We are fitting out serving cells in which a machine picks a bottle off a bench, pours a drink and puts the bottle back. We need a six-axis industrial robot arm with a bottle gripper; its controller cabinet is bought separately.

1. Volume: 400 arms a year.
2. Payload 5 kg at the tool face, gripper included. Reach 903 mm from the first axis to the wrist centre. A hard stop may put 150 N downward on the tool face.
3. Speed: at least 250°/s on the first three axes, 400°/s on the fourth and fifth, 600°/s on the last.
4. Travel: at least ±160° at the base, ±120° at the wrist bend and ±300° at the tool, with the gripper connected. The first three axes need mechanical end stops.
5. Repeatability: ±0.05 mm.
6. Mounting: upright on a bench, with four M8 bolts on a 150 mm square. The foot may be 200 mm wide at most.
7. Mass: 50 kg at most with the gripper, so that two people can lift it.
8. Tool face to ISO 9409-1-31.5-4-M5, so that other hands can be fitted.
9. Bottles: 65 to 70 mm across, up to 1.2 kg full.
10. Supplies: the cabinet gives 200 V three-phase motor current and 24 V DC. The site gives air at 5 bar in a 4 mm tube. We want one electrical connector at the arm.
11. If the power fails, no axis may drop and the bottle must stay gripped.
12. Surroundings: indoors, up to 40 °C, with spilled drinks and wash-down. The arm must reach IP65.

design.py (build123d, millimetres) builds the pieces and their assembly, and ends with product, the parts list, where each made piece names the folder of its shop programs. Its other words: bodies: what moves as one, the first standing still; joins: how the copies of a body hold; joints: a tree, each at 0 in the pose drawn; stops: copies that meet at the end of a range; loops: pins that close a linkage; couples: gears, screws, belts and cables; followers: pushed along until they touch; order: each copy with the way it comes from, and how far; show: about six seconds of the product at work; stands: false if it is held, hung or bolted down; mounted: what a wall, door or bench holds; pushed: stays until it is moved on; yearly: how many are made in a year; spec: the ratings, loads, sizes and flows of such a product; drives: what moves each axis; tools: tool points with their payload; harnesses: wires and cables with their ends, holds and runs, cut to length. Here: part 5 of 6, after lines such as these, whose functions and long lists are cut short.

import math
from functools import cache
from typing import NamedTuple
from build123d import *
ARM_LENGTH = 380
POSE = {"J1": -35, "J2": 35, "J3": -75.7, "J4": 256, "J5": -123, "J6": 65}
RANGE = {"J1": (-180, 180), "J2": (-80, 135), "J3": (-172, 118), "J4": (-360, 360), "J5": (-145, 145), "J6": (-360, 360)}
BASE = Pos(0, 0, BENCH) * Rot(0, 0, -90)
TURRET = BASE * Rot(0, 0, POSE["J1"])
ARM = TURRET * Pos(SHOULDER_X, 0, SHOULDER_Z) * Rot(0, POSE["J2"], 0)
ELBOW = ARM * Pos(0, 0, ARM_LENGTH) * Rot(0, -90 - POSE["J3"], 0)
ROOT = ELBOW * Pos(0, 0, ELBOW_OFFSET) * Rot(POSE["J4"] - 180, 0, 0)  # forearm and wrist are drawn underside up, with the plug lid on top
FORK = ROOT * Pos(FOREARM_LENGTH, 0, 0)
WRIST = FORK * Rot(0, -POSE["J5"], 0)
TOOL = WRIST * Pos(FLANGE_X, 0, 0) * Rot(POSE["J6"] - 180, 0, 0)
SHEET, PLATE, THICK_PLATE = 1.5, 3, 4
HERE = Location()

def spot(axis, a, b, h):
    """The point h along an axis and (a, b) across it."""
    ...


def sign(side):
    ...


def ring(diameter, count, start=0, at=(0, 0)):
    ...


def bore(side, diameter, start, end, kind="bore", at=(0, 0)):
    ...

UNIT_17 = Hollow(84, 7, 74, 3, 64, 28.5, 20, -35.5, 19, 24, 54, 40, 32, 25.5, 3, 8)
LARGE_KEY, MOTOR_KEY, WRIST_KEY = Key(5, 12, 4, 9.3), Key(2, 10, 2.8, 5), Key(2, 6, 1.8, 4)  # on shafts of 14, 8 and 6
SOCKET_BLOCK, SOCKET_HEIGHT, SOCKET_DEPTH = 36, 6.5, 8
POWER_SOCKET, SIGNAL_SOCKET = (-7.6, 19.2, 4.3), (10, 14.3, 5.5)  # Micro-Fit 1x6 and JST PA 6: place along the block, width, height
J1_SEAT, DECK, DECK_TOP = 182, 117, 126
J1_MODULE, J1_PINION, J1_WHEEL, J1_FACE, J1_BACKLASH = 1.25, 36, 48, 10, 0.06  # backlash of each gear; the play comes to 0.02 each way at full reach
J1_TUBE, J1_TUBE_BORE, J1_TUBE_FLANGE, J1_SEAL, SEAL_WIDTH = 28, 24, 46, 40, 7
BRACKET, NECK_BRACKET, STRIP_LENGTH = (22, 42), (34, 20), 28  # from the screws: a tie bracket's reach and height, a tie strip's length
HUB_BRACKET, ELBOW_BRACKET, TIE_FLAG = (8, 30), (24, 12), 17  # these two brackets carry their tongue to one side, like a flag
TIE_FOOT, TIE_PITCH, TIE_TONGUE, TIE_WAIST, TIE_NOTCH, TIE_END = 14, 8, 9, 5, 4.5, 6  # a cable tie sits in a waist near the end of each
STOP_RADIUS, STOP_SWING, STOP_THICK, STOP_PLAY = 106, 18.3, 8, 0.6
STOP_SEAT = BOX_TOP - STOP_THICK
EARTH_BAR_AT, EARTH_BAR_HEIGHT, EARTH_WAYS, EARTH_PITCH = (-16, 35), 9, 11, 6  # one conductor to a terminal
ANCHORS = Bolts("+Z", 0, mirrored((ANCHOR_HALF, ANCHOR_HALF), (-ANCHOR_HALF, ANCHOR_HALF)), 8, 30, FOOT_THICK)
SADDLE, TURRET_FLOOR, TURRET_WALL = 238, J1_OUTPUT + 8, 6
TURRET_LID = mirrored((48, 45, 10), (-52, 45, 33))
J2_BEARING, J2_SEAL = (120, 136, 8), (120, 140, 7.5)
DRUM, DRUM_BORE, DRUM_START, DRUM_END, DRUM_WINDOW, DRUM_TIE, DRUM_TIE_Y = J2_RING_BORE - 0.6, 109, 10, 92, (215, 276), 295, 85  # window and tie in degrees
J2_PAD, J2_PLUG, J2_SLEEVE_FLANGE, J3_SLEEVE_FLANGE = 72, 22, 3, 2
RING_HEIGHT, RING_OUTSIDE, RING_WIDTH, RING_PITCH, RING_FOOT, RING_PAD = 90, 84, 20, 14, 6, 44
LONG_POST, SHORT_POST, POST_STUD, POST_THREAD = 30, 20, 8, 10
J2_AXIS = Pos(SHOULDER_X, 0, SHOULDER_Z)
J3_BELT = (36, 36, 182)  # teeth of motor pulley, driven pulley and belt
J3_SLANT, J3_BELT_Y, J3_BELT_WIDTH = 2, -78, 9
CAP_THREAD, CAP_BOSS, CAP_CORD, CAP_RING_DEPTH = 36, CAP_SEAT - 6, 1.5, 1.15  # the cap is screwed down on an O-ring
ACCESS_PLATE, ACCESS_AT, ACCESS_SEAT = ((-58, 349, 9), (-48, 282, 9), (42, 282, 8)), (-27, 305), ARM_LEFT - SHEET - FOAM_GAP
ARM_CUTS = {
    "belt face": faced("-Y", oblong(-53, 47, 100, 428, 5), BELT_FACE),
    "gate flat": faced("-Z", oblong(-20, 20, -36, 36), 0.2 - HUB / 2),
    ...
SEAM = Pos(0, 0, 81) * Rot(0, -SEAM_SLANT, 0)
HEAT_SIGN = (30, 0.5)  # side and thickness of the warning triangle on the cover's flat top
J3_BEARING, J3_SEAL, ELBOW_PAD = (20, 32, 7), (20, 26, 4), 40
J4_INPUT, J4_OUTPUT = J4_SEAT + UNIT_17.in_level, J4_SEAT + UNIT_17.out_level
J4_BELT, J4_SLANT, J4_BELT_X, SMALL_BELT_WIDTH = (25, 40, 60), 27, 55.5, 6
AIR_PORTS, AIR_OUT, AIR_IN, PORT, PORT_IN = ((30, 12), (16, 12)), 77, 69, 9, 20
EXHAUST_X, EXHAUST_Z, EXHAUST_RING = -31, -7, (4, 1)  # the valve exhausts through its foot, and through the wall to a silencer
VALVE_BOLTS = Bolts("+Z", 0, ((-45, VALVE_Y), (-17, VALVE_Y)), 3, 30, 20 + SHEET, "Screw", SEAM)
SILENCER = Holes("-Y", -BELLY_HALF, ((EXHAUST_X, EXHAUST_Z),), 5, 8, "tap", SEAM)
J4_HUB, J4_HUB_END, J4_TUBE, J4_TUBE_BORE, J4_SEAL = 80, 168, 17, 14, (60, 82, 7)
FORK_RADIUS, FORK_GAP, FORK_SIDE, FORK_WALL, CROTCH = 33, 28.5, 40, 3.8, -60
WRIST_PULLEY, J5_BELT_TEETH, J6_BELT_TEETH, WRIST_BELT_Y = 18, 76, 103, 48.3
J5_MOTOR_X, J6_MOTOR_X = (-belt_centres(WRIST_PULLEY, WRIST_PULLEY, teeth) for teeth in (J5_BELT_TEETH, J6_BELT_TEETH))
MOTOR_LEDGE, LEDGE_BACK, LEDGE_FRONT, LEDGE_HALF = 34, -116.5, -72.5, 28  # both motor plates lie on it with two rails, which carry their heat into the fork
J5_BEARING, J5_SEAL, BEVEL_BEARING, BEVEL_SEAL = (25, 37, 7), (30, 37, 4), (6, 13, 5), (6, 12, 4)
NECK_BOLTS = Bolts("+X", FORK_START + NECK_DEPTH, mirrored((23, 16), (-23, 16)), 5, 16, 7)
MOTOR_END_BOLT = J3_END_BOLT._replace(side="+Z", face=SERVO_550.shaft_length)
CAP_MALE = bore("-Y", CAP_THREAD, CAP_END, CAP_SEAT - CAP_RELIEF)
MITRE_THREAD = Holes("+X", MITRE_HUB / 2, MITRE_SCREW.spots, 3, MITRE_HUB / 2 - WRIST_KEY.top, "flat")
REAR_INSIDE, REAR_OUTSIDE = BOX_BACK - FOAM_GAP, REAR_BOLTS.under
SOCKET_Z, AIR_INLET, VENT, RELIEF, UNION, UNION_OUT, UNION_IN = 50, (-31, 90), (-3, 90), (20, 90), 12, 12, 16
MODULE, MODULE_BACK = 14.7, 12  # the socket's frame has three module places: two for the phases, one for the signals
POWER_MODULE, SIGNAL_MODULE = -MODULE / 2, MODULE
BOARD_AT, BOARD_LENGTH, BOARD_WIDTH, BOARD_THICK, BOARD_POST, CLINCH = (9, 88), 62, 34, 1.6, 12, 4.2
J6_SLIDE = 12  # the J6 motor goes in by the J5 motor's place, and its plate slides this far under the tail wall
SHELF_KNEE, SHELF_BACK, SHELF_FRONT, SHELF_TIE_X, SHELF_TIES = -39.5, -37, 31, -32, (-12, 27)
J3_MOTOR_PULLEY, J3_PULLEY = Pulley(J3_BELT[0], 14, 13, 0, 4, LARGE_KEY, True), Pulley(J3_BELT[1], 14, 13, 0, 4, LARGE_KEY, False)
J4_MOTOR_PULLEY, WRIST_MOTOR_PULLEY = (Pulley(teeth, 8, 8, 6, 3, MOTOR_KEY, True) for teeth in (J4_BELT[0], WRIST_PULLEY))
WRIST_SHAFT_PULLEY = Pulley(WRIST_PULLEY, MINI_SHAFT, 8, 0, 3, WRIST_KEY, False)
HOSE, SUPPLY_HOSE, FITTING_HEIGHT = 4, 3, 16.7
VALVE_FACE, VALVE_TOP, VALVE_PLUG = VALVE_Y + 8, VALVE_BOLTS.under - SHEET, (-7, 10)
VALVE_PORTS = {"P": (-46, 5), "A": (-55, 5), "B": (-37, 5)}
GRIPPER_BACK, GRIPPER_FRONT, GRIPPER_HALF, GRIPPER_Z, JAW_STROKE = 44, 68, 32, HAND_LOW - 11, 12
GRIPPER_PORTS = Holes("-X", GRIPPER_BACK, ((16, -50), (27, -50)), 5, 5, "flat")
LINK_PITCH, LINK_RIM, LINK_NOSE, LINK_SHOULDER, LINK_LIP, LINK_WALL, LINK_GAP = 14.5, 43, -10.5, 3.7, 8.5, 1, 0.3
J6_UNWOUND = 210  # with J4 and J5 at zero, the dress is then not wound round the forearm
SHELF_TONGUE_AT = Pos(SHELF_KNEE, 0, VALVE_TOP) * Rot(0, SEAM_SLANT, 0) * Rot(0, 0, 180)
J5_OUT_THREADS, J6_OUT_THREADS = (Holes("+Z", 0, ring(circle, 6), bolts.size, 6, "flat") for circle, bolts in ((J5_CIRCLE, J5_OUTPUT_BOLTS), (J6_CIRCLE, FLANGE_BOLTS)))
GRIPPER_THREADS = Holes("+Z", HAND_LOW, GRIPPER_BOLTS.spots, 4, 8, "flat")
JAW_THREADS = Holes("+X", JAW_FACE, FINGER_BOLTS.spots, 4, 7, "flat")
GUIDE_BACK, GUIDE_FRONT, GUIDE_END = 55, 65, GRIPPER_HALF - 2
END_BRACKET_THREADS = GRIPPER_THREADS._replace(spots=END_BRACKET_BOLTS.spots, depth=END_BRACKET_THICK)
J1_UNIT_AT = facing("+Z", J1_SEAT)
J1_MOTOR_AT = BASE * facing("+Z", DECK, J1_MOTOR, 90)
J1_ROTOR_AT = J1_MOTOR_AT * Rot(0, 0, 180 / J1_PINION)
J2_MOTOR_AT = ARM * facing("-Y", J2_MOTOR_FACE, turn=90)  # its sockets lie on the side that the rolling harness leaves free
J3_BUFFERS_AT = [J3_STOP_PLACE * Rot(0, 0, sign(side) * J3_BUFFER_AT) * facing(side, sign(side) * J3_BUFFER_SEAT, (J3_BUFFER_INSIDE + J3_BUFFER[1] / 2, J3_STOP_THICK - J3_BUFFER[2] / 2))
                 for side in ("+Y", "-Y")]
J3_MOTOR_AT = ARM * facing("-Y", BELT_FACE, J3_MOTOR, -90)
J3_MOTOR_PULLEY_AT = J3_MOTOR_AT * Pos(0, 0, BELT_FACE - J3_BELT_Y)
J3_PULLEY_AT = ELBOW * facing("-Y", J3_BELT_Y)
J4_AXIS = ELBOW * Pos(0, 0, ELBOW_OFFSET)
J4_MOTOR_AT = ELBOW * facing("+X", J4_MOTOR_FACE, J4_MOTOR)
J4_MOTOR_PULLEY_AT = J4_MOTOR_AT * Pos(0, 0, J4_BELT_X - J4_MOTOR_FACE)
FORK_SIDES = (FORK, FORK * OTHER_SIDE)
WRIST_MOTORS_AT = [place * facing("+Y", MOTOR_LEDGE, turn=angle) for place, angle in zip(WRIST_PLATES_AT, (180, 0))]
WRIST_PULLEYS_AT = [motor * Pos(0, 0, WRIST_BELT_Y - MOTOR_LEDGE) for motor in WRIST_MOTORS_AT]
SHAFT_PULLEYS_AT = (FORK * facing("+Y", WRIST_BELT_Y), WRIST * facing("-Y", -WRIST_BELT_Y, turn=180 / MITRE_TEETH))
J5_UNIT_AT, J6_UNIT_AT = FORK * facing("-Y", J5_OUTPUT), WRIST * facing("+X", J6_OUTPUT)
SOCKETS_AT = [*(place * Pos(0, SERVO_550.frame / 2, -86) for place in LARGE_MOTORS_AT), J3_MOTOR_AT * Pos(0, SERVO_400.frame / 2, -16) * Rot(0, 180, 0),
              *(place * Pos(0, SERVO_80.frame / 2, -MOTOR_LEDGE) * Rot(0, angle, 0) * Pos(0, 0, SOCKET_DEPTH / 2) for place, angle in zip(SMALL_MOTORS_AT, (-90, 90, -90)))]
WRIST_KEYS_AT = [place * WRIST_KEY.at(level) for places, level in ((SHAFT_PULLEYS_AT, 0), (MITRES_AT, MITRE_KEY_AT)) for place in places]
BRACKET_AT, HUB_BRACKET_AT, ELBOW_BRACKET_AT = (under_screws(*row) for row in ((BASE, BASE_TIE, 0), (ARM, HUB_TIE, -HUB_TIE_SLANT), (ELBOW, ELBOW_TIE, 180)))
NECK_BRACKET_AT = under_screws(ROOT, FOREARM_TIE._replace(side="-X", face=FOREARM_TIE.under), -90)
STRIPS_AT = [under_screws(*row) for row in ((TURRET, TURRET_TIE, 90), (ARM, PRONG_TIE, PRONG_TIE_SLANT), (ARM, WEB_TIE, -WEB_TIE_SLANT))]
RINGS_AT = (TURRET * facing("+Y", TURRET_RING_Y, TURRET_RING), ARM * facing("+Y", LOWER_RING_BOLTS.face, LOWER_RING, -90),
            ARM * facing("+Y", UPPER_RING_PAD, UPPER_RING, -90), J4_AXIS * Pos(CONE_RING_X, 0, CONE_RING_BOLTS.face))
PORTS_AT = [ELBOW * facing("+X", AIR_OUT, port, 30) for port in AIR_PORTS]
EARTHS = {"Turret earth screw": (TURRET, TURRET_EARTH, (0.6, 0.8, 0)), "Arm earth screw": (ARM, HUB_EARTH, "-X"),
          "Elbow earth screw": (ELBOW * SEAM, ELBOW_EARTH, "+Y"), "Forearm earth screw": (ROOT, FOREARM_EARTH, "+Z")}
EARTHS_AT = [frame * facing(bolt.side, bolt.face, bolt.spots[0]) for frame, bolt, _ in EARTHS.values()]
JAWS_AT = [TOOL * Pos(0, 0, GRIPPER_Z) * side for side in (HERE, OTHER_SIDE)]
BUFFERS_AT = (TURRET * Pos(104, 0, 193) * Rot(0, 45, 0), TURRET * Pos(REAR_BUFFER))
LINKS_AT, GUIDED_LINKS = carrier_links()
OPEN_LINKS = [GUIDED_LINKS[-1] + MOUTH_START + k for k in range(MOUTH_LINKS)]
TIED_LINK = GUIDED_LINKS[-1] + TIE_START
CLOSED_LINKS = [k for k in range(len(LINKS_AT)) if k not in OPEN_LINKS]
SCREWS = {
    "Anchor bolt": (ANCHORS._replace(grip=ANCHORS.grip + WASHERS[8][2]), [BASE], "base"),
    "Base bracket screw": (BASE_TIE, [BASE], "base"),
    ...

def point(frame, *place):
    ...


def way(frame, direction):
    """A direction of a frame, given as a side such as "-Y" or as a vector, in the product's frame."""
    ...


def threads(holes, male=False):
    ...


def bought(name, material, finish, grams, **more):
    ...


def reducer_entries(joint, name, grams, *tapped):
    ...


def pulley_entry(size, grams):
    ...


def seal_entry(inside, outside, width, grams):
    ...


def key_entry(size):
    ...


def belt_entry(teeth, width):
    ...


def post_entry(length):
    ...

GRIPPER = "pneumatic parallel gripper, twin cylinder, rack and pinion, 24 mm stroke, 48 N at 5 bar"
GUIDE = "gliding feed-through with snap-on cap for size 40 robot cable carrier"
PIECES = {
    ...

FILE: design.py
    **reducer_entries("J4", "strain wave reducer, hollow unit 17, 50 to 1, 16 N m, bore 19", (680, 200, 120), None, UNIT_17.out_threads, UNIT_17.in_threads),
    **reducer_entries("J5", "strain wave reducer, miniature unit 14 with input shaft and output bearing, 80 to 1, 14 N m mean, 30 peak", (145, 65, 46), None, J5_OUT_THREADS, None),
    **reducer_entries("J6", "strain wave reducer, miniature unit 14 with input shaft and output bearing, 50 to 1, 9 N m mean, 23 peak", (145, 65, 46), None, J6_OUT_THREADS, None),
    **{f"J2 bearing {part} ring": bought("thin section bearing 120 x 136 x 8, four-point, sealed, 10 kN", "bearing steel", "ground steel", grams) for part, grams in (("inner", 58), ("outer", 80))},
    **{f"{name} bearing {part} ring": {"bought": f"BEARING {size}"} for name, size in (("J3", 6804), ("J5", 6805), ("Bevel", 686)) for part in ("inner", "outer")},
    "J1 shaft seal": seal_entry(J1_TUBE, J1_SEAL, SEAL_WIDTH, 10), "J2 shaft seal": seal_entry(*J2_SEAL, 55), "J3 shaft seal": seal_entry(*J3_SEAL, 2),
    "J4 shaft seal": seal_entry(*J4_SEAL, 32), "J5 shaft seal": seal_entry(*J5_SEAL, 3), "Bevel shaft seal": seal_entry(*BEVEL_SEAL, 0.7),
    "Key": key_entry(LARGE_KEY), "Small motor key": key_entry(MOTOR_KEY), "Wrist key": key_entry(WRIST_KEY),
    "J2 grease plug": bought("screw plug DIN908 M22x1.5, steel, hexagon socket 10", "steel", "zinc steel", 54, threads=threads(bore("+Z", J2_PLUG, -2, -14), True)),
    "J2 sealing ring": bought("flat sealing ring DIN 7603 22 x 27 x 1.5, copper, for M22", "copper", "copper", 2.5),
    "Mitre shim": bought("shim ring DIN988 6 x 12 x 0.2, steel", "steel", "bright steel", 0.13), "Ledge washer": {"bought": "ISO7089 M3"},
    "Earth lock washer": bought("serrated lock washer DIN6798 A M4, zinc steel", "steel", "zinc steel", 0.3),
    "Sealing ring": bought("flat sealing ring DIN 7603 6 x 10 x 1, copper, for M6", "copper", "copper", 0.4),
    "Anchor washer": {"bought": "ISO7089 M8"}, "J3 plate washer": {"bought": "ISO7089 M4"}, "J4 plate washer": {"bought": "ISO7089 M4"},
    "Dowel": {"bought": "ISO2338 5x10"}, "Drive pin": {"bought": "ISO2338 4x8"},
    "Board post": {"bought": f"STANDOFF M3x{BOARD_POST}"}, "Cap O-ring": {"bought": f"ORING {CAP_THREAD}x{CAP_CORD}"}, "Valve O-ring": {"bought": "ORING {}x{}".format(*EXHAUST_RING)},
    "J3 motor pulley": pulley_entry(J3_MOTOR_PULLEY, 16), "J3 pulley": pulley_entry(J3_PULLEY, 26), "J4 motor pulley": pulley_entry(J4_MOTOR_PULLEY, 10),
    "Wrist motor pulley": pulley_entry(WRIST_MOTOR_PULLEY, 5), "Wrist shaft pulley": pulley_entry(WRIST_SHAFT_PULLEY, 3),
    "J3 belt": belt_entry(J3_BELT[2], J3_BELT_WIDTH), "J4 belt": belt_entry(J4_BELT[2], SMALL_BELT_WIDTH),
    "J5 belt": belt_entry(J5_BELT_TEETH, SMALL_BELT_WIDTH), "J6 belt": belt_entry(J6_BELT_TEETH, SMALL_BELT_WIDTH),
    "Mitre gear": bought("mitre bevel gear, module 0.8, 20 teeth, bore 6, hardened", "steel", "blackened steel", 9, threads=threads(MITRE_THREAD)),
    "J2 buffer": bought("polyurethane buffer pad 16 x 4, 90 Shore A", "rubber", "white plastic", 1),
    "J3 buffer": bought("polyurethane buffer pad 10 x 8 x 2, 95 Shore A", "rubber", "black rubber", 0.2),
    "J1 buffer": bought("polyurethane bush 20 x 28 x 10, 90 Shore A", "rubber", "white plastic", 3.6),
    "Robot socket": bought("heavy-duty modular panel socket, size 10B, with flange gasket: frame with two leading earth contacts, "
                           "double power module of 20 pins 500 V 16 A, signal module of 36 pins 32 V 4 A", "aluminium", "grey paint", 190),
    "Heat sign": bought(f"self-adhesive warning sign ISO 7010 W017, hot surface, triangle {HEAT_SIGN[0]} mm, printed aluminium", "aluminium", "#f9a800 paint", 0.5),
    "Earth bar": bought(f"earth terminal bar, brass, {EARTH_WAYS} ways to 4 mm2", "brass", "brass", 46),
    "Relief valve": bought("enclosure pressure relief valve M12x1, opens at 0.1 bar, IP67", "brass", "nickel", 12, threads=threads(bore("+Z", UNION, 0, -6), True)),
    "Silencer": bought("flush pneumatic silencer M5, sintered bronze", "sintered bronze", "brass", 0.6, threads=threads(bore("+Z", SILENCER.d, 0, -6), True)),
    "Air inlet": bought("push-in bulkhead union with non-return valve, 4 to 3 mm tube, M12x1, 10 bar", "brass", "nickel", 18, threads=threads(bore("+Z", UNION, 0, -8), True)),
    "Vent": bought("membrane vent plug M12x1, IP67", "brass", "nickel", 7, threads=threads(bore("+Z", UNION, 0, -6), True)),
    "Air fitting": bought("push-in pneumatic fitting M5, 4 mm tube, swivel elbow, 10 bar", "brass", "nickel", 8, threads=threads(bore("+Z", 5, 0, -4), True)),
    "Air union": bought("push-in bulkhead union with face seal, 4 mm tube, M9x0.75, 10 bar", "brass", "nickel", 14, threads=threads(bore("+Z", PORT, 0, -8), True)),
    "Valve": bought("miniature pneumatic solenoid valve 5/2, double solenoid with detent, 3 and 4 mm push-in ports, exhaust through its foot, 24 V DC 1 W", "aluminium", "grey paint", 55),
    "Gripper body": bought(GRIPPER, "aluminium", "black paint", 110, threads=threads(GRIPPER_THREADS) + threads(GRIPPER_PORTS)),
    "Gripper jaw": bought(GRIPPER, "steel", "blackened steel", 40, threads=threads(JAW_THREADS)),
    "Gripper pinion": bought(GRIPPER, "steel", "bright steel", 3),
    "Carrier link": bought("chain link of a ball-jointed robot cable carrier, size 40, closed", "PA6-GF30", "black plastic", 5),
    "Open carrier link": bought("chain link of a ball-jointed robot cable carrier, size 40, open at one side", "PA6-GF30", "black plastic", 4),
    "Carrier end bracket": bought("end bracket for size 40 robot cable carrier", "PA6-GF30", "black plastic", 30, threads=threads(END_BRACKET_THREADS)),
    "Guide ring": bought(GUIDE, "PA6-GF30", "black plastic", 50), "Guide cap": bought(GUIDE, "PA6-GF30", "black plastic", 20), "Ring insert": bought(GUIDE, "steel", "zinc steel", 3),
    "Long post": post_entry(LONG_POST), "Short post": post_entry(SHORT_POST),
}
PIECES["Large motor rotor"]["threads"] = threads(MOTOR_END_BOLT.tapped)
PIECES["Elbow cap"]["threads"], PIECES["Upper arm"]["threads"] = threads(CAP_MALE, True), threads(ARM_CUTS["cap thread"])
PIECES["Hand screw"]["finish"] = "blackened steel"
PIECES["Anchor bolt"]["finish"] = "zinc steel"


# ---------------------------------------------------------------- what moves as one
def named(*names):
    """Copies by name; a name without a number means the first copy."""
    return [name if name.rpartition("-")[2].isdigit() else f"{name}-1" for name in names]


def numbered(name, *numbers):
    return [f"{name}-{n}" for n in numbers]


def motor(size, number, parts=("stator", "brake", "encoder", "socket")):
    return [f"{size} motor {part}-{number}" for part in parts]


def guide(number):
    return [f"Guide ring-{number}", f"Guide cap-{number}", *numbered("Ring insert", *range(3 * number - 2, 3 * number + 1))]


def link(k):
    return f"Open carrier link-{OPEN_LINKS.index(k) + 1}" if k in OPEN_LINKS else f"Carrier link-{CLOSED_LINKS.index(k) + 1}"


def screw_set(name, index=0):
    count = len(SCREWS[name][0].spots)
    return numbered(name, *range(index * count + 1, (index + 1) * count + 1))


RING_BODIES, BEND_STEPS = ("turret", "upper arm", "upper arm", "elbow"), (5, 5, 6, 4)
FREE_SPANS = list(zip(GUIDED_LINKS, (*GUIDED_LINKS[1:], len(LINKS_AT))))
BENDS_AT = [k for start, (_, finish), step in zip((*GUIDED_LINKS[:-1], TIED_LINK), FREE_SPANS, BEND_STEPS) for k in range(start + 1, finish, step)]
STRETCHES = {0: "carrier tail", len(LINKS_AT): "hand", **{k: f"{word} {number}" for word, firsts in (("glide", GUIDED_LINKS), ("carrier", BENDS_AT)) for number, k in enumerate(firsts, 1)}}
LINK_BODIES = [STRETCHES[max(first for first in STRETCHES if first <= k)] for k in range(len(LINKS_AT) + 1)]
BODIES = {
    "base": named("Base"),
    "J1 stop": named("J1 stop pin", "J1 buffer"),
    "J1 rotor": named("Large motor rotor", "J1 pinion", "Key", "Shaft end washer"),
    "J1 input": named("J1 reducer input", "J1 wheel"),
    "turret": named("Turret", "J1 reducer output", "J1 cable tube", "Tie strip", "Earth lock washer", "Turret lid", "Lid gasket", "J2 reducer output", "J2 bearing hub",
                    "J2 bearing inner ring", "J2 cable drum", "J2 pilot sleeve", "J2 sealing ring", "J2 grease plug", *numbered("J2 buffer", 1, 2),
                    *numbered("Shoulder cover", 1, 2), *numbered("Shoulder gasket", 1, 2), *guide(1)),
    "J2 rotor": named("Large motor rotor-2", "J2 reducer input", "Key-2", "Shaft end washer-2"),
    "upper arm": named("Upper arm", "J2 reducer housing", "J2 motor adapter", "J2 shaft seal", "J2 bearing outer ring", *motor("Large", 2), "Hub tie bracket", *numbered("Tie strip", 2, 3),
                       "J3 motor plate", *motor("Medium", 1), "J3 belt", "Belt cover", "Belt gasket", "J3 reducer output", "Trunnion", "J3 bearing inner ring", "Elbow cap",
                       "J3 pilot sleeve", "J3 output ring", "J3 stop pin", "Earth lock washer-2", "Trunnion liner",
                       "Cap O-ring", "Access plate", "Access gasket", *numbered("J3 plate washer", 1, 2, 3, 4), *guide(2), *guide(3), *numbered("Long post", 1, 2)),
    "J3 rotor": named("Medium motor rotor", "J3 motor pulley", "Key-4"),
    "J3 input": named("J3 reducer input", "J3 hub", "J3 shaft", "J3 pulley", "Key-3", "Key-5", "Shaft end washer-3"),
    "elbow": named("Elbow housing", "J3 reducer housing", "J3 bearing outer ring", "Elbow cover", "Elbow gasket", "Valve", *numbered("Air union", 1, 2), "Elbow tie bracket",
                   "J3 stop block", *numbered("J3 buffer", 1, 2), "J3 shaft seal", "J4 shaft seal", "Earth lock washer-3", "Valve O-ring", "Silencer", "Plug shelf", "Heat sign",
                   "J4 reducer housing", "J4 motor plate", *numbered("J4 plate washer", 1, 2), *motor("Small", 1), "J4 belt", "J3 hub guard", "Elbow nose", *guide(4), *numbered("Short post", 1, 2)),
    "J4 rotor": named("Small motor rotor", "J4 motor pulley", "Small motor key"),
    "J4 input": named("J4 reducer input", "J4 pulley"),
    "forearm": named("Fork", "J4 reducer output", "J4 hub", "J4 cable tube", "Neck tie bracket", "Earth lock washer-4", "Forearm spacer", *motor("Small", 2), *motor("Small", 3),
                     "J5 belt", "J6 belt", "J5 reducer housing", "Bevel carrier", "Bevel shaft seal", "J5 bearing inner ring", "Wrist motor plate", "J6 motor plate",
                     "Plug lid", "Plug gasket", *numbered("Ledge washer", *range(1, 9)),
                     *(f"{name}-{n}" for name in ("Wrist cover", "Wrist gasket", "Bevel bearing outer ring") for n in (1, 2))),
    "J5 rotor": named("Small motor rotor-2", "Wrist motor pulley", "Small motor key-2"),
    "J5 input": named("J5 reducer input", "Wrist shaft pulley", "Wrist key"),
    "wrist": named("Wrist body", "J5 reducer output", "J5 bearing outer ring", "J5 shaft seal", "J6 reducer housing", "Wrist nose"),
    "J6 rotor": named("Small motor rotor-3", "Wrist motor pulley-2", "Small motor key-3"),
    "bevel shaft": named("Bevel shaft", "Mitre gear-2", "Wrist shaft pulley-2", *numbered("Bevel bearing inner ring", 1, 2), *numbered("Wrist key", 2, 4)),
    "J6 input": named("J6 reducer input", "Mitre gear", "Mitre spacer", "Mitre shim", "Wrist key-3"),
    "hand": named("Tool flange", "J6 reducer output", *numbered("Drive pin", 1, 2), "Dowel", "Hand bracket", "Gripper body", "Carrier end bracket", *numbered("Air fitting", 1, 2)),
    "left jaw": named("Gripper jaw", "Finger", "Finger pad"),
    "gripper pinion": named("Gripper pinion"),
    "right jaw": named("Gripper jaw-2", "Finger-2", "Finger pad-2"),
}
for screw_name, (_, _, *carriers) in SCREWS.items():
    for position, carrier in enumerate(carriers):
        BODIES[carrier] += screw_set(screw_name, position)
for position in range(len(LINKS_AT)):
    BODIES.setdefault(LINK_BODIES[position], []).append(link(position))

# Screws, but for the earth screws, are set with medium threadlocker, which also seals their threads. The seats of reducers, motors, hubs and
# turned shells get liquid gasket, and the small motors' plates heat-sink paste; the ball bearings are the sealed 2RS kind. No film is listed as a join
PRESSED = (("Board post", "Rear plate"), ("Board post-2", "Rear plate"), ("Trunnion liner", "Trunnion"),
           *((f"{name} shaft seal", seat) for name, seat in (("J1", "Base"), ("J2", "Upper arm"), ("J3", "Elbow housing"), ("J4", "Elbow nose"), ("J5", "Wrist body"), ("Bevel", "Bevel carrier"))))
# medium retaining compound, which lets go under a puller; the inner rings at J2 and J5 slide on their hubs, so that these draw out
BONDED = (("J2 bearing outer ring", "Upper arm"), ("J3 bearing outer ring", "Elbow housing"), ("J3 bearing inner ring", "Trunnion"),
          ("J5 bearing outer ring", "Wrist body"), ("Dowel", "Tool flange"),
          *((f"Bevel bearing {part} ring-{n}", seat) for part, seat in (("inner", "Bevel shaft"), ("outer", "Bevel carrier")) for n in (1, 2)))
GLUED = (("J1 buffer", "J1 stop pin"), ("J2 buffer", "Turret"), ("J2 buffer-2", "Turret"), ("J3 buffer", "J3 stop block"), ("J3 buffer-2", "J3 stop block"),
         ("Finger pad", "Finger"), ("Finger pad-2", "Finger-2"), ("Heat sign", "Elbow cover"))
LINKED = [(link(k), link(k - 1)) for k in range(1, len(LINKS_AT)) if LINK_BODIES[k] == LINK_BODIES[k - 1]]

# ---------------------------------------------------------------- joints and drive trains
def hinge(name, on, moves, frame, side):
    limits = {"range": [round(end - POSE[name], 1) for end in RANGE[name]]} if name in RANGE else {}
    return {"name": name, "type": "hinge", "on": on, "moves": moves, "at": point(frame), "axis": way(frame, side), **limits}


def shaft(body, on, frame, side):
    return hinge(body, on, body, frame, side)


def link_ball(on, moves, **how):
    ball, name = LINKS_AT[max(on, moves)], LINK_BODIES[moves]
    return {"name": name, "type": "ball", "on": LINK_BODIES[on], "moves": name, "at": point(ball), "axis": way(ball, "+Z"), **how}


def glide(k, on):
    """The carrier slides and turns in a ring, as far as the spans to either side pull it."""
    return {"name": LINK_BODIES[k], "type": "turn-slide", "on": on, "moves": LINK_BODIES[k], "at": point(LINKS_AT[k], 0, 0, LINK_PITCH / 2), "axis": way(LINKS_AT[k], "+Z")}


def couple(follows, drive, follower, driver, **how):
    return {"follows": follows, "drive": drive, "between": named(follower, driver), **how}


def reduction(joint, follows, ratio, moved="output"):
    return couple(follows, joint, f"{joint} reducer input", f"{joint} reducer {moved}", ratio=ratio, unit=True)


def servo_drive(joint, size, number, rated, peak, speed, **more):
    return {"joint": joint, "by": motor(size, number, ("stator", "rotor")), "rated": rated, "peak": peak, "speed": speed, "brake": True, **more}


JOINTS = [
    hinge("J1", "base", "turret", BASE * J1_UNIT_AT, "+Z"), hinge("J2", "turret", "upper arm", ARM, "+Y"), hinge("J3", "upper arm", "elbow", ELBOW, "-Y"),
    # J4 or J6 turns right round with the wrist straightened, so that the hand clears the fork, and the dress winds about one turn each way
    {**hinge("J4", "elbow", "forearm", ROOT * Pos(J4_OUTPUT, 0, 0), "+X"), "after": {"J5": -POSE["J5"], "J6": J6_UNWOUND - POSE["J6"]}},
    hinge("J5", "forearm", "wrist", WRIST, "-Y"),
    {**hinge("J6", "wrist", "hand", TOOL, "+X"), "after": {"J5": -POSE["J5"]}},
    shaft("J1 input", "base", BASE * J1_UNIT_AT, "+Z"), shaft("J1 rotor", "base", J1_MOTOR_AT, "+Z"), shaft("J2 rotor", "upper arm", J2_MOTOR_AT, "-Z"),
    shaft("J3 input", "upper arm", J3_PULLEY_AT, "+Z"), shaft("J3 rotor", "upper arm", J3_MOTOR_PULLEY_AT, "+Z"),
    shaft("J4 input", "elbow", J4_AXIS * Pos(J4_BELT_X, 0, 0), "+X"), shaft("J4 rotor", "elbow", J4_MOTOR_PULLEY_AT, "+Z"),
    shaft("J5 input", "forearm", SHAFT_PULLEYS_AT[0], "-Z"), shaft("J5 rotor", "forearm", WRIST_PULLEYS_AT[0], "-Z"),
    shaft("J6 input", "wrist", J6_UNIT_AT, "+Z"), shaft("bevel shaft", "wrist", SHAFT_PULLEYS_AT[1], "+Z"), shaft("J6 rotor", "forearm", WRIST_PULLEYS_AT[1], "+Z"),
    {"name": "grip", "type": "slide", "on": "hand", "moves": "left jaw", "at": point(JAWS_AT[0], GUIDE_FRONT, 0, 0), "axis": way(JAWS_AT[0], "-Y"), "range": [0, JAW_STROKE]},
    {"name": "right jaw", "type": "slide", "on": "hand", "moves": "right jaw", "at": point(JAWS_AT[1], GUIDE_FRONT, 0, 0), "axis": way(JAWS_AT[1], "-Y"), "range": [0, JAW_STROKE]},
    shaft("gripper pinion", "hand", JAWS_AT[0] * Pos(GUIDE_BACK, 0, 0), "+X"),
    {**shaft("J1 stop", "base", BASE * Pos(0, 0, STOP_SEAT), "-Z"), "range": [0, 2 * STOP_SWING]},
    *map(glide, GUIDED_LINKS, RING_BODIES), link_ball(GUIDED_LINKS[0], GUIDED_LINKS[0] - 1, slack=True), *(link_ball(k - 1, k) for k in BENDS_AT),
]
LOOPS = [loop for _, k in FREE_SPANS for last, pair in [(LINKS_AT[k - 1], LINK_BODIES[k - 1:k + 1])]
         for loop in ({"between": pair, "type": "ball", "at": point(last, 0, 0, LINK_PITCH)},
                      {"between": pair[::-1], "type": "slot", "at": point(last, 0, 0, LINK_LIP), "axis": way(last, "+X"), "along": way(last, "+Z")})]
RACK = math.radians(3)  # travel of a jaw for each degree of its pinion
COUPLES = [
    reduction("J1", "J1 input", -80), couple("J1 rotor", "J1 input", "J1 pinion", "J1 wheel", ratio=-J1_WHEEL / J1_PINION),
    reduction("J2", "J2 rotor", 100, "housing"),
    reduction("J3", "J3 input", 101, "housing"), couple("J3 rotor", "J3 input", "J3 motor pulley", "J3 pulley", belt="J3 belt-1"),
    reduction("J4", "J4 input", -50), couple("J4 rotor", "J4 input", "J4 motor pulley", "J4 pulley", belt="J4 belt-1"),
    reduction("J5", "J5 input", -80), couple("J5 rotor", "J5 input", "Wrist motor pulley", "Wrist shaft pulley", belt="J5 belt-1"),
    reduction("J6", "J6 input", -50), couple("bevel shaft", "J6 input", "Mitre gear-2", "Mitre gear", ratio=-1),
    couple("J6 rotor", "bevel shaft", "Wrist motor pulley-2", "Wrist shaft pulley-2", belt="J6 belt-1"),
    couple("gripper pinion", "grip", "Gripper pinion", "Gripper jaw", ratio=1 / RACK, unit=True),
    couple("right jaw", "gripper pinion", "Gripper jaw-2", "Gripper pinion", ratio=RACK, unit=True),
]
DRIVES = [
    servo_drive("J1", "Large", 1, 115, 300, 300), servo_drive("J2", "Large", 2, 130, 330, 300), servo_drive("J3", "Medium", 1, 67, 157, 300),
    servo_drive("J4", "Small", 1, 12.3, 34, 460), servo_drive("J5", "Small", 2, 12.3, 30, 460), servo_drive("J6", "Small", 3, 7, 23, 740, **{"with": "J5"}),
    {"joint": "grip", "by": named("Gripper body", "Gripper jaw"), "rated": 48, "peak": 67, "speed": 100},
]


# ---------------------------------------------------------------- order of assembly
def put(frame, side, travel, *names):
    return {"put": [name if name[0] == "@" else named(name)[0] for name in names], "from": way(frame, side), "travel": travel}


def steer(frame, moves, *names):
    """Puts a piece along several straight moves, counted from its place outward."""
    return {"put": put(frame, "+Z", 0, *names)["put"], "path": [way(frame, move) for move in moves]}


def fasten(name, index=0, aside=None):
    bolts, frames, *_ = SCREWS[name]
    frame = frames[index] * bolts.frame
    if aside:
        return steer(frame, (spot(bolts.side, 0, 0, sign(bolts.side) * (RING_HEIGHT / 2 - RING_FOOT)), aside), *screw_set(name, index))
    return put(frame, bolts.side, bolts.length + 10, *screw_set(name, index))


def group(name, first, *steps):
    return {"group": name, "steps": [{"put": named(*first)}, *steps]}


def reducer(joint):
    return [f"{joint} reducer {part}" for part in ("housing", "output", "input")]


def whole_motor(size, number):
    return motor(size, number, ("stator", "brake", "encoder", "socket", "rotor"))


def bearing(name, number=1):
    return [f"{name} bearing {part} ring-{number}" for part in ("inner", "outer")]


def belt_on(name):
    return {"put": named(name), "in_place": "wound"}  # a belt is hooked over the flanged pulley, slid on the plain one, and tensioned by the motor


def wrist_drive(index, motor_plate, moves):
    n, place = index + 1, WRIST_MOTORS_AT[index]
    return (group(f"wrist motor {n}", whole_motor("Small", n + 1), put(place, "+X", 30, f"Small motor key-{n + 1}"), put(place, "+Z", 30, motor_plate), fasten("Wrist motor screw", index),
                  put(place, "+Z", 30, f"Wrist motor pulley-{n}"), fasten("Wrist motor pulley screw", index)),
            steer(FORK_SIDES[index], moves, f"@wrist motor {n}"), put(place, "+Z", 20, *numbered("Ledge washer", *range(4 * n - 3, 4 * n + 1))), fasten("Ledge screw", index))


def earthed(name, travel):
    number = list(EARTHS).index(name)
    return put(EARTHS_AT[number], "+Z", travel, f"Earth lock washer-{number + 1}"), fasten(name)


def cover_on(frame, side, seal, cover, screw, index=0):
    return put(frame, side, 60, f"{seal}-{index + 1}"), put(frame, side, 70, f"{cover}-{index + 1}"), fasten(screw, index)


ORDER = [
    {"put": named("Base")},
    put(BASE, "-Z", 130, "J1 shaft seal"), steer(BASE, ((0, 0, -10), (-25, 0, 0), (0, 0, -130)), "Tie bracket"), fasten("Base bracket screw"),
    group("J1 gear", reducer("J1"), put(BASE, "-Z", 20, "J1 wheel"), fasten("J1 wheel screw")), put(BASE, "+Z", 70, "@J1 gear"), fasten("J1 housing screw"),
    group("J1 motor", whole_motor("Large", 1), put(J1_ROTOR_AT, "+X", 40, "Key"), put(BASE, "+Z", 30, "J1 pinion"), put(BASE, "+Z", 10, "Shaft end washer"), fasten("Shaft end screw")),
    put(BASE, "-Z", 160, "@J1 motor"), fasten("J1 motor screw"), put(BASE, "-Y", 20, *numbered("Sealing ring", 1, 2)), fasten("Base grease plug"), fasten("Base drain plug"),
    put(BASE, "-Z", 130, "Earth bar"), put(BASE, "-Z", 130, *numbered("Earth lock washer", 5, 6)), fasten("Earth screw"),
    *(put(BASE, "+Z", 50, name) for name in ("J1 stop pin", "J1 stop plate")), fasten("J1 stop screw"), put(BASE, "+Z", 40, "J1 buffer"),
    put(TURRET, "+Z", 70, "Turret"), fasten("J1 output screw"), put(TURRET, "+Z", 270, "J1 cable tube"), fasten("J1 tube screw"),
    steer(TURRET, ((0, 0, 6), (0, -30, 0), (0, 0, 160)), "Tie strip"), fasten("Turret strip screw"),
    *(put(place, "+Z", 120, f"J2 buffer-{k + 1}") for k, place in enumerate(BUFFERS_AT)),

    group("upper arm", ["Upper arm"], steer(ARM, ((0, 6, 0), (-8, 0, -32), (0, 90, 0)), "Tie strip-3"), fasten("Web strip screw"),
          group("J2 gear", reducer("J2"), put(ARM, "+Y", 20, "J2 motor adapter"), fasten("J2 adapter screw"), put(ARM, "+Y", 20, "Hub tie bracket"), fasten("Hub bracket screw")),
          put(ARM, "-Y", 110, "@J2 gear"), fasten("J2 housing screw"), put(ARM, "+Y", 70, *bearing("J2")), put(ARM, "+Y", 60, "J2 shaft seal"),
          steer(ARM, ((0, 4, 0), (-ACCESS_AT[0] - 4, 0, ARM_LENGTH - ACCESS_AT[1] - 11), (0, 30, 0)), "Tie strip-2"), fasten("Prong strip screw")),
    put(ARM, "+Z", 200, "@upper arm"), put(ARM, "-Y", 40, "J2 pilot sleeve"), put(ARM, "+Y", 90, "J2 bearing hub"), fasten("J2 ring screw"),
    fasten("J2 output screw"), put(ARM, "+Y", 100, "J2 cable drum"), fasten("J2 drum screw"),  # the output is drawn tight once both sides are centred

    group("elbow", ["Elbow housing"], put(ELBOW, "-Y", 110, *bearing("J3")), put(ELBOW, "+Y", 20, "J3 shaft seal"), put(ELBOW, "+X", 50, *numbered("Air union", 1, 2)),
          steer(ELBOW, ((0, -5, 0), (35, 0, 0), (0, -90, 0)), "Elbow tie bracket"), put(ELBOW, "-Y", 90, "J3 hub guard"), fasten("Elbow strip screw"),
          group("J3 gear", reducer("J3"), put(ELBOW, "+Y", 30, "J3 hub"), fasten("J3 hub screw")), put(ELBOW, "-Y", 70, "@J3 gear"), fasten("J3 housing screw"),
          group("J3 stop", ["J3 stop block"], *(put(place, "+Z", 10, f"J3 buffer-{k + 1}") for k, place in enumerate(J3_BUFFERS_AT))), put(ELBOW, "-Y", 30, "@J3 stop"), fasten("J3 stop screw"),
          group("J4 gear", reducer("J4"), put(ELBOW, "-X", 20, "J4 pulley"), fasten("J4 pulley screw")), put(ELBOW, "+X", 80, "@J4 gear"),
          put(ELBOW, "+X", 30, "Elbow nose"), put(ELBOW, "+X", 70, *screw_set("J4 housing screw")), put(ELBOW, "+X", 20, "J4 shaft seal"),
          group("J4 motor", whole_motor("Small", 1), put(J4_MOTOR_AT, "+X", 30, "Small motor key"), put(ELBOW, "+X", 30, "J4 motor plate"), fasten("J4 motor screw"),
                put(ELBOW, "+X", 30, "J4 motor pulley"), fasten("J4 motor pulley screw")),
          steer(ELBOW, ((-7, 0, 0), (-15, 0, 11), (0, 0, 120)), "@J4 motor"), belt_on("J4 belt"),
          *(put(ELBOW, "-X", 22, f"J4 plate {part}-{n}") for n in (1, 2) for part in ("washer", "screw")),
          *(put(ELBOW * SEAM, "+Z", 60, name) for name in ("Valve O-ring", "Valve", "Plug shelf")), fasten("Valve screw"), put(ELBOW, "-Y", 20, "Silencer"), put(ELBOW, "-Y", 20, "J3 output ring")),
    put(ARM, "+Z", 180, "@elbow"), put(ARM, "-Y", 30, "J3 pilot sleeve"), fasten("J3 output screw"), put(ARM, "-Y", 30, "J3 stop pin"), fasten("J3 stop pin screw"),
    group("J3 shaft", ["J3 shaft"], put(ELBOW, "+X", 20, "Key-3", "Key-5"), put(ELBOW, "-Y", 20, "J3 pulley"), fasten("J3 pulley screw")),
    put(ARM, "-Y", 90, "@J3 shaft"), put(ARM, "+Y", 100, "Shaft end washer-3"), fasten("Shaft end screw", 2), put(ARM, "+Y", 60, "Trunnion"), fasten("Trunnion screw"),
    put(ARM, "+Y", 60, "Trunnion liner"),
    group("spacer", ["Forearm spacer"], put(ROOT, "-X", 30, "J4 hub"), fasten("Spacer screw")),
    put(ROOT, "+X", 50, "@spacer"), put(ROOT, "+X", 150, *screw_set("J4 output screw")), put(ROOT, "+X", 210, "J4 cable tube"), put(ROOT, "+X", 140, *screw_set("J4 tube screw")),

    # here the harnesses are drawn in and tied; then come their earth screws, and the motors whose plugs lie behind them
    *earthed("Turret earth screw", 160), *earthed("Arm earth screw", 120), *earthed("Elbow earth screw", 60), *earthed("Forearm earth screw", 20),
    put(ROOT, "+X", 40, "Neck tie bracket"), fasten("Forearm bracket screw"),
    group("J2 motor", whole_motor("Large", 2), put(J2_MOTOR_AT, "+X", 40, "Key-2")), put(ARM, "+Y", 150, "@J2 motor"), fasten("J2 motor screw"),
    put(ARM, "-Y", 70, "Shaft end washer-2"), fasten("Shaft end screw", 1), put(ARM, "-Y", 20, "J2 sealing ring"), put(ARM, "-Y", 30, "J2 grease plug"),
    group("J3 motor", whole_motor("Medium", 1), put(J3_MOTOR_AT, "+X", 40, "Key-4"), put(ARM, "-Y", 30, "J3 motor plate"), fasten("J3 motor screw"),
          put(ARM, "-Y", 30, "J3 motor pulley"), fasten("J3 motor pulley screw")),
    put(ARM, "-Y", 120, "@J3 motor"), belt_on("J3 belt"), put(ARM, "-Y", 30, *numbered("J3 plate washer", 1, 2, 3, 4)), fasten("J3 plate screw"),

    put(FORK, "+X", 30, "Fork"),
    *(steer(FORK, ((NECK_BOLTS.length + 24, 0, 0), (0, math.copysign(50, y), 0)), f"Neck screw-{k + 1}") for k, (y, _) in enumerate(NECK_BOLTS.spots)), fasten("Crotch plug"),
    *wrist_drive(1, "J6 motor plate", ((J6_SLIDE, 0, 0), (0, FORK_SIDE - MOTOR_LEDGE + 0.3, 0), (J5_MOTOR_X - J6_MOTOR_X - J6_SLIDE, 0, 0), (0, 90, 0))),
    *wrist_drive(0, "Wrist motor plate", ((0, 90, 0),)),
    group("wrist", ["Wrist body"], fasten("Wrist grease plug")), put(FORK, "+X", 90, "@wrist"),
    put(FORK, "+Y", 50, *reducer("J5")), fasten("J5 housing screw"), fasten("J5 output screw"), put(FORK, "-Y", 40, *bearing("J5")), put(FORK, "-Y", 30, "J5 shaft seal"),
    group("J6 gear", reducer("J6"), put(WRIST, "-X", 30, "Mitre spacer"), put(WRIST, "-X", 20, "Mitre shim"), put(WRIST_KEYS_AT[2], "+Z", 30, "Wrist key-3"),
          put(WRIST, "-X", 20, "Mitre gear"), fasten("Mitre screw")), put(WRIST, "+X", 70, "@J6 gear"),
    put(WRIST, "+X", 40, "Wrist nose"), fasten("J6 housing screw"),
    group("bevel carrier", ["Bevel carrier"], put(FORK, "+Y", 20, "Bevel shaft seal"), put(FORK, "+Y", 20, *bearing("Bevel")), put(FORK, "-Y", 20, *bearing("Bevel", 2)),
          group("bevel shaft", ["Bevel shaft"], put(WRIST_KEYS_AT[3], "+Z", 10, "Wrist key-4"), put(FORK, "+Y", 20, "Mitre gear-2"), fasten("Mitre screw", 1)),
          put(FORK, "+Y", 50, "@bevel shaft"), put(WRIST_KEYS_AT[1], "+Z", 30, "Wrist key-2"), put(FORK, "-Y", 20, "Wrist shaft pulley-2"), fasten("Wrist shaft pulley screw", 1)),
    put(FORK, "-Y", 60, "@bevel carrier"), fasten("Carrier screw"),
    put(WRIST_KEYS_AT[0], "+Z", 30, "Wrist key"), put(FORK, "+Y", 20, "Wrist shaft pulley"), fasten("Wrist shaft pulley screw"),
    belt_on("J5 belt"), belt_on("J6 belt"), put(TOOL, "+X", 20, *numbered("Drive pin", 1, 2)), put(TOOL, "+X", 30, "Tool flange"), fasten("Flange screw"),

    group("rear plate", ["Rear plate"], put(BASE, "-X", 20, *numbered("Board post", 1, 2)), put(BASE, "-X", 30, "Robot socket"), fasten("Socket screw"),
          put(BASE, "-X", 50, "Air inlet", "Vent", "Relief valve"), put(BASE, "+X", 20, "Battery board"), fasten("Board screw")),
    put(BASE, "-X", 20, "Rear gasket"), put(BASE, "-X", 40, "@rear plate"), fasten("Rear plate screw"),

    *cover_on(BASE, "-Z", "Sole gasket", "Sole plate", "Sole screw"),
    *({**put(TURRET, (-0.8, 0, 0.6), 160, name), "turn": {"at": point(TURRET, TURRET_LID[0][0], 0, SADDLE), "axis": way(TURRET, "+Y"), "angle": 20}} for name in ("Lid gasket", "Turret lid")),
    fasten("Turret lid screw"),
    *cover_on(TURRET, "+Y", "Shoulder gasket", "Shoulder cover", "Shoulder cover screw"), *cover_on(TURRET, "-Y", "Shoulder gasket", "Shoulder cover", "Shoulder cover screw", 1),
    *cover_on(ARM, "-Y", "Belt gasket", "Belt cover", "Belt cover screw"), *cover_on(ARM, "+Y", "Access gasket", "Access plate", "Access plate screw"),
    put(ARM, "+Y", 20, "Cap O-ring"), put(ARM, "+Y", 20, "Elbow cap"),
    *cover_on(ELBOW * SEAM, "+Z", "Elbow gasket", "Elbow cover", "Elbow cover screw"), put(ELBOW * SEAM, "+Z", 20, "Heat sign"),
    *cover_on(FORK, "+Y", "Wrist gasket", "Wrist cover", "Wrist cover screw"), *cover_on(FORK, "-Y", "Wrist gasket", "Wrist cover", "Wrist cover screw", 1),
    *cover_on(FORK, "+Z", "Plug gasket", "Plug lid", "Plug lid screw"),

    put(TOOL, "+X", 20, "Dowel"),
    group("hand", ["Hand bracket"], put(TOOL, "-Z", 20, "Gripper body", "Gripper pinion", *numbered("Gripper jaw", 1, 2)), fasten("Gripper screw"),
          put(TOOL, "-X", 10, *numbered("Air fitting", 1, 2)), put(TOOL, "-Z", 20, "Carrier end bracket"), fasten("End bracket screw"),
          put(TOOL, "+X", 20, *numbered("Finger", 1, 2)), fasten("Finger screw"), fasten("Finger screw", 1), put(TOOL, "-Z", 30, *numbered("Finger pad", 1, 2))),
    put(TOOL, "+X", 20, "@hand"), fasten("Hand screw"),
    put(RINGS_AT[1], "+Z", 20, *numbered("Long post", 1, 2)), put(RINGS_AT[3], "+Z", 20, *numbered("Short post", 1, 2)),
    *(put(place, "+Z", 40, *guide(k + 1)) for k, place in enumerate(RINGS_AT)),
    fasten("Turret ring screw", aside=(-60, 0, 0)), fasten("Lower ring screw", aside=(0, 0, 60)), fasten("Upper ring screw", aside=(0, 0, 60)), fasten("Nose ring screw", aside=(60, 0, 0)),
    *({"put": [link(k)], "in_place": "threaded"} for k in reversed(range(len(LINKS_AT)))),  # each link is snapped on the next
    *(steer(BASE, ((0, 0, 40), (0, 3 * y, 0)), f"{name}-{k + 1}") for k, (_, y) in enumerate(ANCHORS.spots) for name in ("Anchor washer", "Anchor bolt")),
]


# ---------------------------------------------------------------- wiring
# The controller's cabinet, with its six amplifiers and the two-channel stop circuit that cuts them, is left out. Its rails come in at the robot socket:
#   200 V three-phase from each amplifier to its motor: 3.6 A (12 peak) at J1 and J2, 2.6 A (8) at J3, 0.8 A (2.4) at J4 to J6; power pins 1 to 18
#   24 V from the six brake outputs, 0.3 A each, each with its own return; signal pins 1 to 12. The brakes close without it
#   24 V, 45 mA from two outputs to the coils of the gripper's valve, with one return; signal pins 13 to 15
#   24 V, 0.15 A to the battery board, which makes the encoders' 5 V; signal pins 16 and 17. Each encoder has its own wires, and the farthest loses 0.08 V
#   3.6 V, 0.2 mA from the board's AA lithium cell to the encoders' turn counters, which report a low cell
#   one screened twisted RS-485 pair from each encoder to the servo board, its screen on a pin at both ends; signal pins 19 to 36
# Earth goes from the socket's own leading contact, which also bonds the rear plate, to a bar in the base. From there each motor and each link has its own wire,
# one to a terminal, so that every link beyond the turret is earthed twice: by its bond, and through the frames of its motors.
# Air at 5 bar goes from the inlet's non-return valve to the gripper's valve, whose spool stays where it is without power, so the hand keeps its load.
# The valve exhausts to the outside. If a hose fails inside, the relief valve beside the vent opens.
def led(frame, *places):
    return [point(frame, *place) for place in places]


def curved(*points):
    """Close points on a smooth curve through the given ones, but for its ends."""
    path = Edge.make_spline([Vector(p) for p in points])
    return [point(HERE, path @ (k / 32)) for k in range(1, 32)]


def end(on, by, frame, place, out, row=None, **more):
    return {"on": named(on)[0], "by": by, "at": point(frame, *place), "out": way(frame, out), **({"row": way(frame, row)} if row else {}), **more}


def fork_at(frame, place, along):
    return {"at": point(frame, *place), "along": way(frame, along)}


def bracket_tie(name, place, size, bundle):
    return {"tie": name, **fork_at(place, (size[0] + bundle / 2, 0, size[1] - TIE_END), "+Z")}


def flag_tie(name, place, size, beyond):
    return {"tie": name, **fork_at(place, (size[0] + beyond, TIE_FLAG - TIE_END, size[1]), "+Y")}


def about_y(radius, angle, y):
    """A point on a cylinder about a link's own y axis."""
    return spot("Y", *ring(2 * radius, 1, angle)[0], y)


def strip_tie(number, bundle):
    return {"tie": f"Tie strip-{number}", **fork_at(STRIPS_AT[number - 1], (STRIP_LENGTH - TIE_END, 0, SHEET + bundle / 2), "+X")}


def union_end(number, side, reach):
    return end(f"Air union-{number}", "fitting", PORTS_AT[number - 1], spot(side, 0, 0, sign(side) * reach), side)


def braided(*via):
    return {"via": list(via), "cover": "braid"}


def valve_end(by, place, row=None):
    return end("Valve", by, ELBOW * SEAM, spot("Y", *place, VALVE_FACE), "+Y", row)


def hose(start, finish, size=HOSE, inside=2.5):
    return {"kind": f"blue PU hose {size}x{inside}", "d": size, "from": start, "to": finish}


def lead(net, start, finish, gauge, colour, *amps):
    return [net, start, finish, f"AWG{gauge} PTFE flex {colour}", *amps]


def pins(name, first, count):
    return [f"{name}.{first + k}" for k in range(count)]


def axis_wires(number, starts, power, signal):
    """Phases, earth and brake to a motor's power plug, and the encoder's supply to its signal plug."""
    _, gauge, amps = MOTORS[number - 1]
    rows = (*((f"{phase}{number}", gauge, colour, amps) for phase, colour in zip("UVW", ("red", "white", "black"))), ("PE", gauge, "green-yellow"),
            (f"BRAKE{number}+", 26, "yellow", 0.3), (f"BRAKE{number}-", 26, "blue", 0.3), ("GND", 26, "black", 0.1), ("ENC5V", 26, "red", 0.1), ("BAT", 26, "brown", 0.001))
    return [lead(net, start, finish, *size) for (net, *size), start, finish in zip(rows, starts, pins(power, 1, 6) + pins(signal, 1, 3))]


def data_pair(number, start, first, signal):
    """An encoder's data line. Its fine cores are folded double in the contacts of the robot socket."""
    return {"kind": "2x0.08 screened twisted pair, torsion robot cable", "d": 1.6, "from": start, "to": signal,
            "cores": [[f"{net}{number}", str(first + k), str(4 + k), colour, 0.02] for k, (net, colour) in enumerate((("DATAA", "violet"), ("DATAB", "white"), ("SCREEN", "screen")))]}


def motor_ends(number, **more):
    return {f"{name} {number}": end(MOTORS[number - 1][0], plug, SOCKETS_AT[number - 1], (along, SOCKET_HEIGHT / 2, 0), "+Z", "+X", keyed="by the length of its branch", **more)
            for name, plug, (along, *_) in (("motor", "Micro-Fit 1x6", POWER_SOCKET), ("encoder", "JST PA 6", SIGNAL_SOCKET))}


def earth_end(name):
    frame, bolt, out = EARTHS[name]
    return end(name, "ring M4", frame, spot(bolt.side, *bolt.spots[0], bolt.face), out, bolt.side)


def pair_ends(out, other):
    return {name: end("Plug shelf", plug, ELBOW * SEAM, (x, PAIRS_Y, PAIRS_Z), out, "+X", mates=f"{other}.{name}", keyed="by the length of its branch") for name, (plug, x, _) in PAIRS.items()}


def pair_runs(y):
    return [["shelf tie", length, *led(ELBOW * SEAM, (x - 8, y, PAIRS_Z)), name] for name, (_, x, length) in PAIRS.items()]


def shelf_tie(y):
    return {"tie": "Plug shelf-1", **fork_at(ELBOW * SEAM, (SHELF_TIE_X, y, VALVE_BOLTS.under + WRIST_BUNDLE / 2), "+X")}


# the socket of each motor, and the wire size and amps of its phases
MOTORS = (("Large motor socket-1", 20, 3.6), ("Large motor socket-2", 20, 3.6), ("Medium motor socket-1", 22, 2.6),
          ("Small motor socket-1", 24, 0.8), ("Small motor socket-2", 24, 0.8), ("Small motor socket-3", 24, 0.8))
# The wrist harness parts from the arm's under the elbow cover. Its plugs there pass the J4 tube, so the J4 belt, or the forearm, comes off with no contact drawn
WRIST_AXES, WRIST_BUNDLE, PAIRS_Y, PAIRS_Z = (5, 6), 6.4, 7.5, VALVE_BOLTS.under + 5
# each pair's plug, its place along the shelf, and the length of its two branches
PAIRS = {"power 5": ("Micro-Fit 2x3", -16, 25), "power 6": ("Micro-Fit 2x3", -4, 38), "bond": ("Micro-Fit 1x2", 6, 48), "signal 5": ("DF11 6", 15.5, 64), "signal 6": ("DF11 6", 25.5, 75)}
BONDS = {"turret earth": "Turret earth screw", "arm earth": "Arm earth screw", "elbow earth": "Elbow earth screw"}
SOCKET_BACK = REAR_OUTSIDE + MODULE_BACK
ENDS = {
    "power": end("Rear plate", "heavy-duty 20", BASE, (SOCKET_BACK, POWER_MODULE, SOCKET_Z), "+X", "+Z", drawn="Robot socket-1", amps=16),
    "signals": end("Rear plate", "heavy-duty 36", BASE, (SOCKET_BACK, SIGNAL_MODULE, SOCKET_Z), "+X", "+Z", drawn="Robot socket-1", amps=4),
    "socket earth": end("Robot socket", "ferrule", BASE, (SOCKET_BACK, 26, SOCKET_Z - 12), "+X"),
    "earth bar": end("Earth bar", "ferrule", BASE, (EARTH_BAR_AT[0], EARTH_BAR_AT[1] + 4, DECK - EARTH_BAR_HEIGHT / 2), "+Y", "+X", pitch=EARTH_PITCH),
    **{name: {"board": "Battery board-1", "ref": ref} for name, ref in (("board in", "J1"), ("board out", "J2"))},
    **{name: earth_end(screw) for name, screw in BONDS.items()},
    **pair_ends("-Y", "Wrist"),
    "valve": valve_end("JST PH 3", VALVE_PLUG, "+Z"),
    "air in": end("Air inlet", "fitting", BASE, (REAR_OUTSIDE + UNION_IN, *AIR_INLET), "+X"),
    "port P": valve_end("fitting", VALVE_PORTS["P"]),
}
WIRES = [lead("PE", "socket earth.1", "earth bar.1", 16, "green-yellow"), *(lead("PE", f"earth bar.{8 + k}", f"{name}.1", 20, "green-yellow") for k, name in enumerate((*BONDS, "bond"))),
         *(lead(net, f"signals.{12 + pin}", f"valve.{pin}", 26, colour, 0.05) for pin, net, colour in ((1, "GRIP", "orange"), (2, "VALVE0V", "grey"), (3, "RELEASE", "pink"))),
         lead("+24V", "signals.16", "board in.2", 26, "red", 0.15), lead("GND", "signals.17", "board in.1", 26, "black", 0.15)]
CABLES = [hose("air in", "port P", SUPPLY_HOSE, 2)]
for axis_number in range(1, len(MOTORS) + 1):
    plugs = [f"{name} {axis_number}" for name in (("power", "signal") if axis_number in WRIST_AXES else ("motor", "encoder"))]
    sources = [*pins("power", 3 * axis_number - 2, 3), f"earth bar.{axis_number + 1}", *pins("signals", 2 * axis_number - 1, 2), *pins("board out", axis_number, 13)[::len(MOTORS)]]
    WIRES += axis_wires(axis_number, sources, *plugs)
    CABLES.append(data_pair(axis_number, "signals", 16 + 3 * axis_number, plugs[1]))
    if axis_number not in WRIST_AXES:
        ENDS.update(motor_ends(axis_number, fitted_in_place=True))  # the crimped contacts are drawn through the joints, and then pushed into their housings

# The harness hangs in a U below J1, rolls in a U along the wall of the J2 drum, and passes J3 on its axis into a wide loop in the elbow's belly
DRUM_LAY = DRUM_BORE / 2 - 5.8
HOLDS = {"base tie": bracket_tie("Tie bracket-1", BRACKET_AT, BRACKET, 11), "turret tie": strip_tie(1, 11), "prong tie": strip_tie(2, 9), "web tie": strip_tie(3, 9.5),
         "drum tie": {"tie": "J2 cable drum-1", **fork_at(TURRET * J2_AXIS, about_y(DRUM_LAY, DRUM_TIE, DRUM_TIE_Y), about_y(1, DRUM_TIE + 90, 0))},
         "hub tie": flag_tie("Hub tie bracket-1", HUB_BRACKET_AT, HUB_BRACKET, -SHEET - 5.6), "elbow tie": flag_tie("Elbow tie bracket-1", ELBOW_BRACKET_AT, ELBOW_BRACKET, 4.6),
         "shelf tie": shelf_tie(SHELF_TIES[0]), "rear fork": fork_at(BASE, (-112, 28, 50), (0.5, 0.87, 0)), "base fork": fork_at(BASE, (-62, 46, 62), (0.92, 0.2, 0.33)),
         "elbow fork": fork_at(ELBOW, (-58, 6, 34), (0, -0.45, 0.89))}
DRUM_LOOP = curved(HOLDS["drum tie"]["at"], *led(ARM, *(about_y(DRUM_LAY, *place) for place in ((345, 84.5), (24, 79), (58, 62), (72, 37), (54, 9), (22, 2), (330, 10)))), HOLDS["hub tie"]["at"])
BELLY_LOOP = curved(HOLDS["prong tie"]["at"], *led(ARM, (-7.5, 76.5, 359), (-1, 67, 377), (0, 50, ARM_LENGTH)),
                    *led(ELBOW, *(about_y(*place) for place in ((10, -14, 24), (30, -28, 18), (47, -72, 14), (50, -111, 14), (55, -150, 17)))), HOLDS["elbow tie"]["at"])
ARM_HARNESS = {
    "name": "Arm", "after": "J4 tube screw-1", "ends": ENDS, "wires": WIRES, "cables": CABLES, "holds": HOLDS,
    "runs": [
        ["power", 55, "rear fork", 57, "base fork", 180, *led(BASE, (-20, 50, 72), (24, 46, 100), (52, 18, 106)), "base tie"], ["signals", 41, "rear fork"],
        ["rear fork", 80, *led(BASE, (-112, 0, 58), (-95, -8, 62)), "motor 1"], ["rear fork", 115, *led(BASE, (-116, 2, 58), (-104, -6, 74), (-88, 8, 68)), "encoder 1"],
        ["rear fork", 70, *led(BASE, (-120, -8, 64)), "board in"], ["rear fork", 55, *led(BASE, (-118, 8, 64)), "board out"],
        ["rear fork", 45, *led(BASE, (-124, 18, 40)), "socket earth"],
        ["rear fork", 115, *led(BASE, (-116, -18, 52), (-114, -31, 76)), "air in"], ["base fork", 95, *led(BASE, (-30, 62, 82), (-16, 64, 104)), "earth bar"],
        braided("base tie", 364, *led(BASE, (62, 0, 48), (52, 0, 25), (28, 0, 16), (5, 0, 26), (-3, 0, 55)), *led(TURRET, (0, 0, 130), (0, -4, 195), (0, 12, 227)), "turret tie"),
        ["turret tie", 62, *led(TURRET, (-8, 56, 224), (-18, 48, 224), (-16, 34, 222)), "turret earth"],
        braided("turret tie", 155, *led(TURRET, (10, 64, 225), (40, 72, 232), (75, 78, 240)), "drum tie", 255, *DRUM_LOOP, "hub tie"),
        ["hub tie", 190, *led(ARM, about_y(44, 235, 8), about_y(41, 185, 0), about_y(44, 135, -2), (8, -3, 56)), "web tie"],
        ["hub tie", 110, *led(ARM, about_y(42, 240, 24), about_y(38, 205, 40)), "motor 2"], ["hub tie", 120, *led(ARM, about_y(42, 240, 22), about_y(38, 185, 36)), "encoder 2"],
        ["hub tie", 140, *led(ARM, about_y(42, 240, 8), about_y(38, 185, -4), about_y(42, 135, -8)), "arm earth"],
        ["web tie", 150, *led(ARM, (32, 8, 125), (34, 14, 162), (27, -12, 158)), "motor 3"], ["web tie", 170, *led(ARM, (35, 10, 125), (38, 16, 170), (27, -14, 174)), "encoder 3"],
        braided("web tie", 292, *led(ARM, (32, 16, 124), (35, 36, 160), (20, 54, 197), (-8, 66, 232), (-30, 72, 266), (-27, 76, 303)), "prong tie", 270, *BELLY_LOOP, "elbow tie"),
        ["elbow tie", 38, "elbow fork"], braided("elbow fork", 80, *led(ELBOW * SEAM, (-65, -10, 2), (-62, -11, 17), (-51, -12, 25)), "shelf tie"), *pair_runs(SHELF_TIES[0]),
        ["elbow fork", 90, *led(ELBOW, (-36, -12, 52), (-10, -12, 63)), "motor 4"], ["elbow fork", 115, *led(ELBOW, (-34, -14, 52), (4, -14, 64)), "encoder 4"],
        ["elbow fork", 110, *led(ELBOW, (-36, -10, 56), (-4, -9, 66), (14, -10, 74)), "elbow earth"],
        ["elbow fork", 85, *led(ELBOW, (-40, -6, 56), (-20, -9, 70)), "valve"], ["elbow fork", 56, *led(ELBOW, (-52, 4, 54), (-45, 0, 65)), "port P"],
    ],
}

# It runs straight along the J4 axis, where its loose fine wires share the twist over their whole length
WRIST_HARNESS = {
    "name": "Wrist", "after": "J4 tube screw-1",
    "ends": {**pair_ends("+Y", "Arm"), **motor_ends(5, after="Ledge screw-1"), **motor_ends(6), "forearm earth": earth_end("Forearm earth screw")},  # both motors are plugged under the plug lid
    "wires": [lead("PE", "bond.1", "forearm earth.1", 20, "green-yellow"),
              *(wire for n in WRIST_AXES for wire in axis_wires(n, pins(f"power {n}", 1, 6) + pins(f"signal {n}", 1, 3), f"motor {n}", f"encoder {n}"))],
    "cables": [data_pair(n, f"signal {n}", 4, f"encoder {n}") for n in WRIST_AXES],
    "holds": {"shelf tie": shelf_tie(SHELF_TIES[1]), "J4 tie": {"tie": "Plug shelf-1", **fork_at(ELBOW * SEAM * SHELF_TONGUE_AT, (TIE_FLAG - TIE_END, 0, -WRIST_BUNDLE / 2), "+X")},
              "forearm tie": bracket_tie("Neck tie bracket-1", NECK_BRACKET_AT, NECK_BRACKET, WRIST_BUNDLE)},
    "runs": [
        *pair_runs(SHELF_TIES[1]), braided("shelf tie", 75, *led(ELBOW * SEAM, (-48, 30, 26), (-62, 26, 27), (-66, 14, 28), (-61, 3, 26)), "J4 tie"),
        braided("J4 tie", 295, *led(ROOT, (60, 0, 0), (125, 0, 0)), "forearm tie"),
        ["forearm tie", 88, *led(FORK, (-156, -3, 21), (-132, 4, 31), (-114, 7, 26)), "motor 5"], ["forearm tie", 88, *led(FORK, (-156, -6, 22), (-132, -9, 30), (-112, -10, 26)), "encoder 5"],
        ["forearm tie", 62, *led(FORK, (-158, 0, 8), (-160, 13, 6), (-165, 12, 14)), "motor 6"], ["forearm tie", 60, *led(FORK, (-160, -6, 8), (-153, -2, 16)), "encoder 6"],
        ["forearm tie", 50, *led(FORK, (-160, 2, 6)), "forearm earth"],
    ],
}
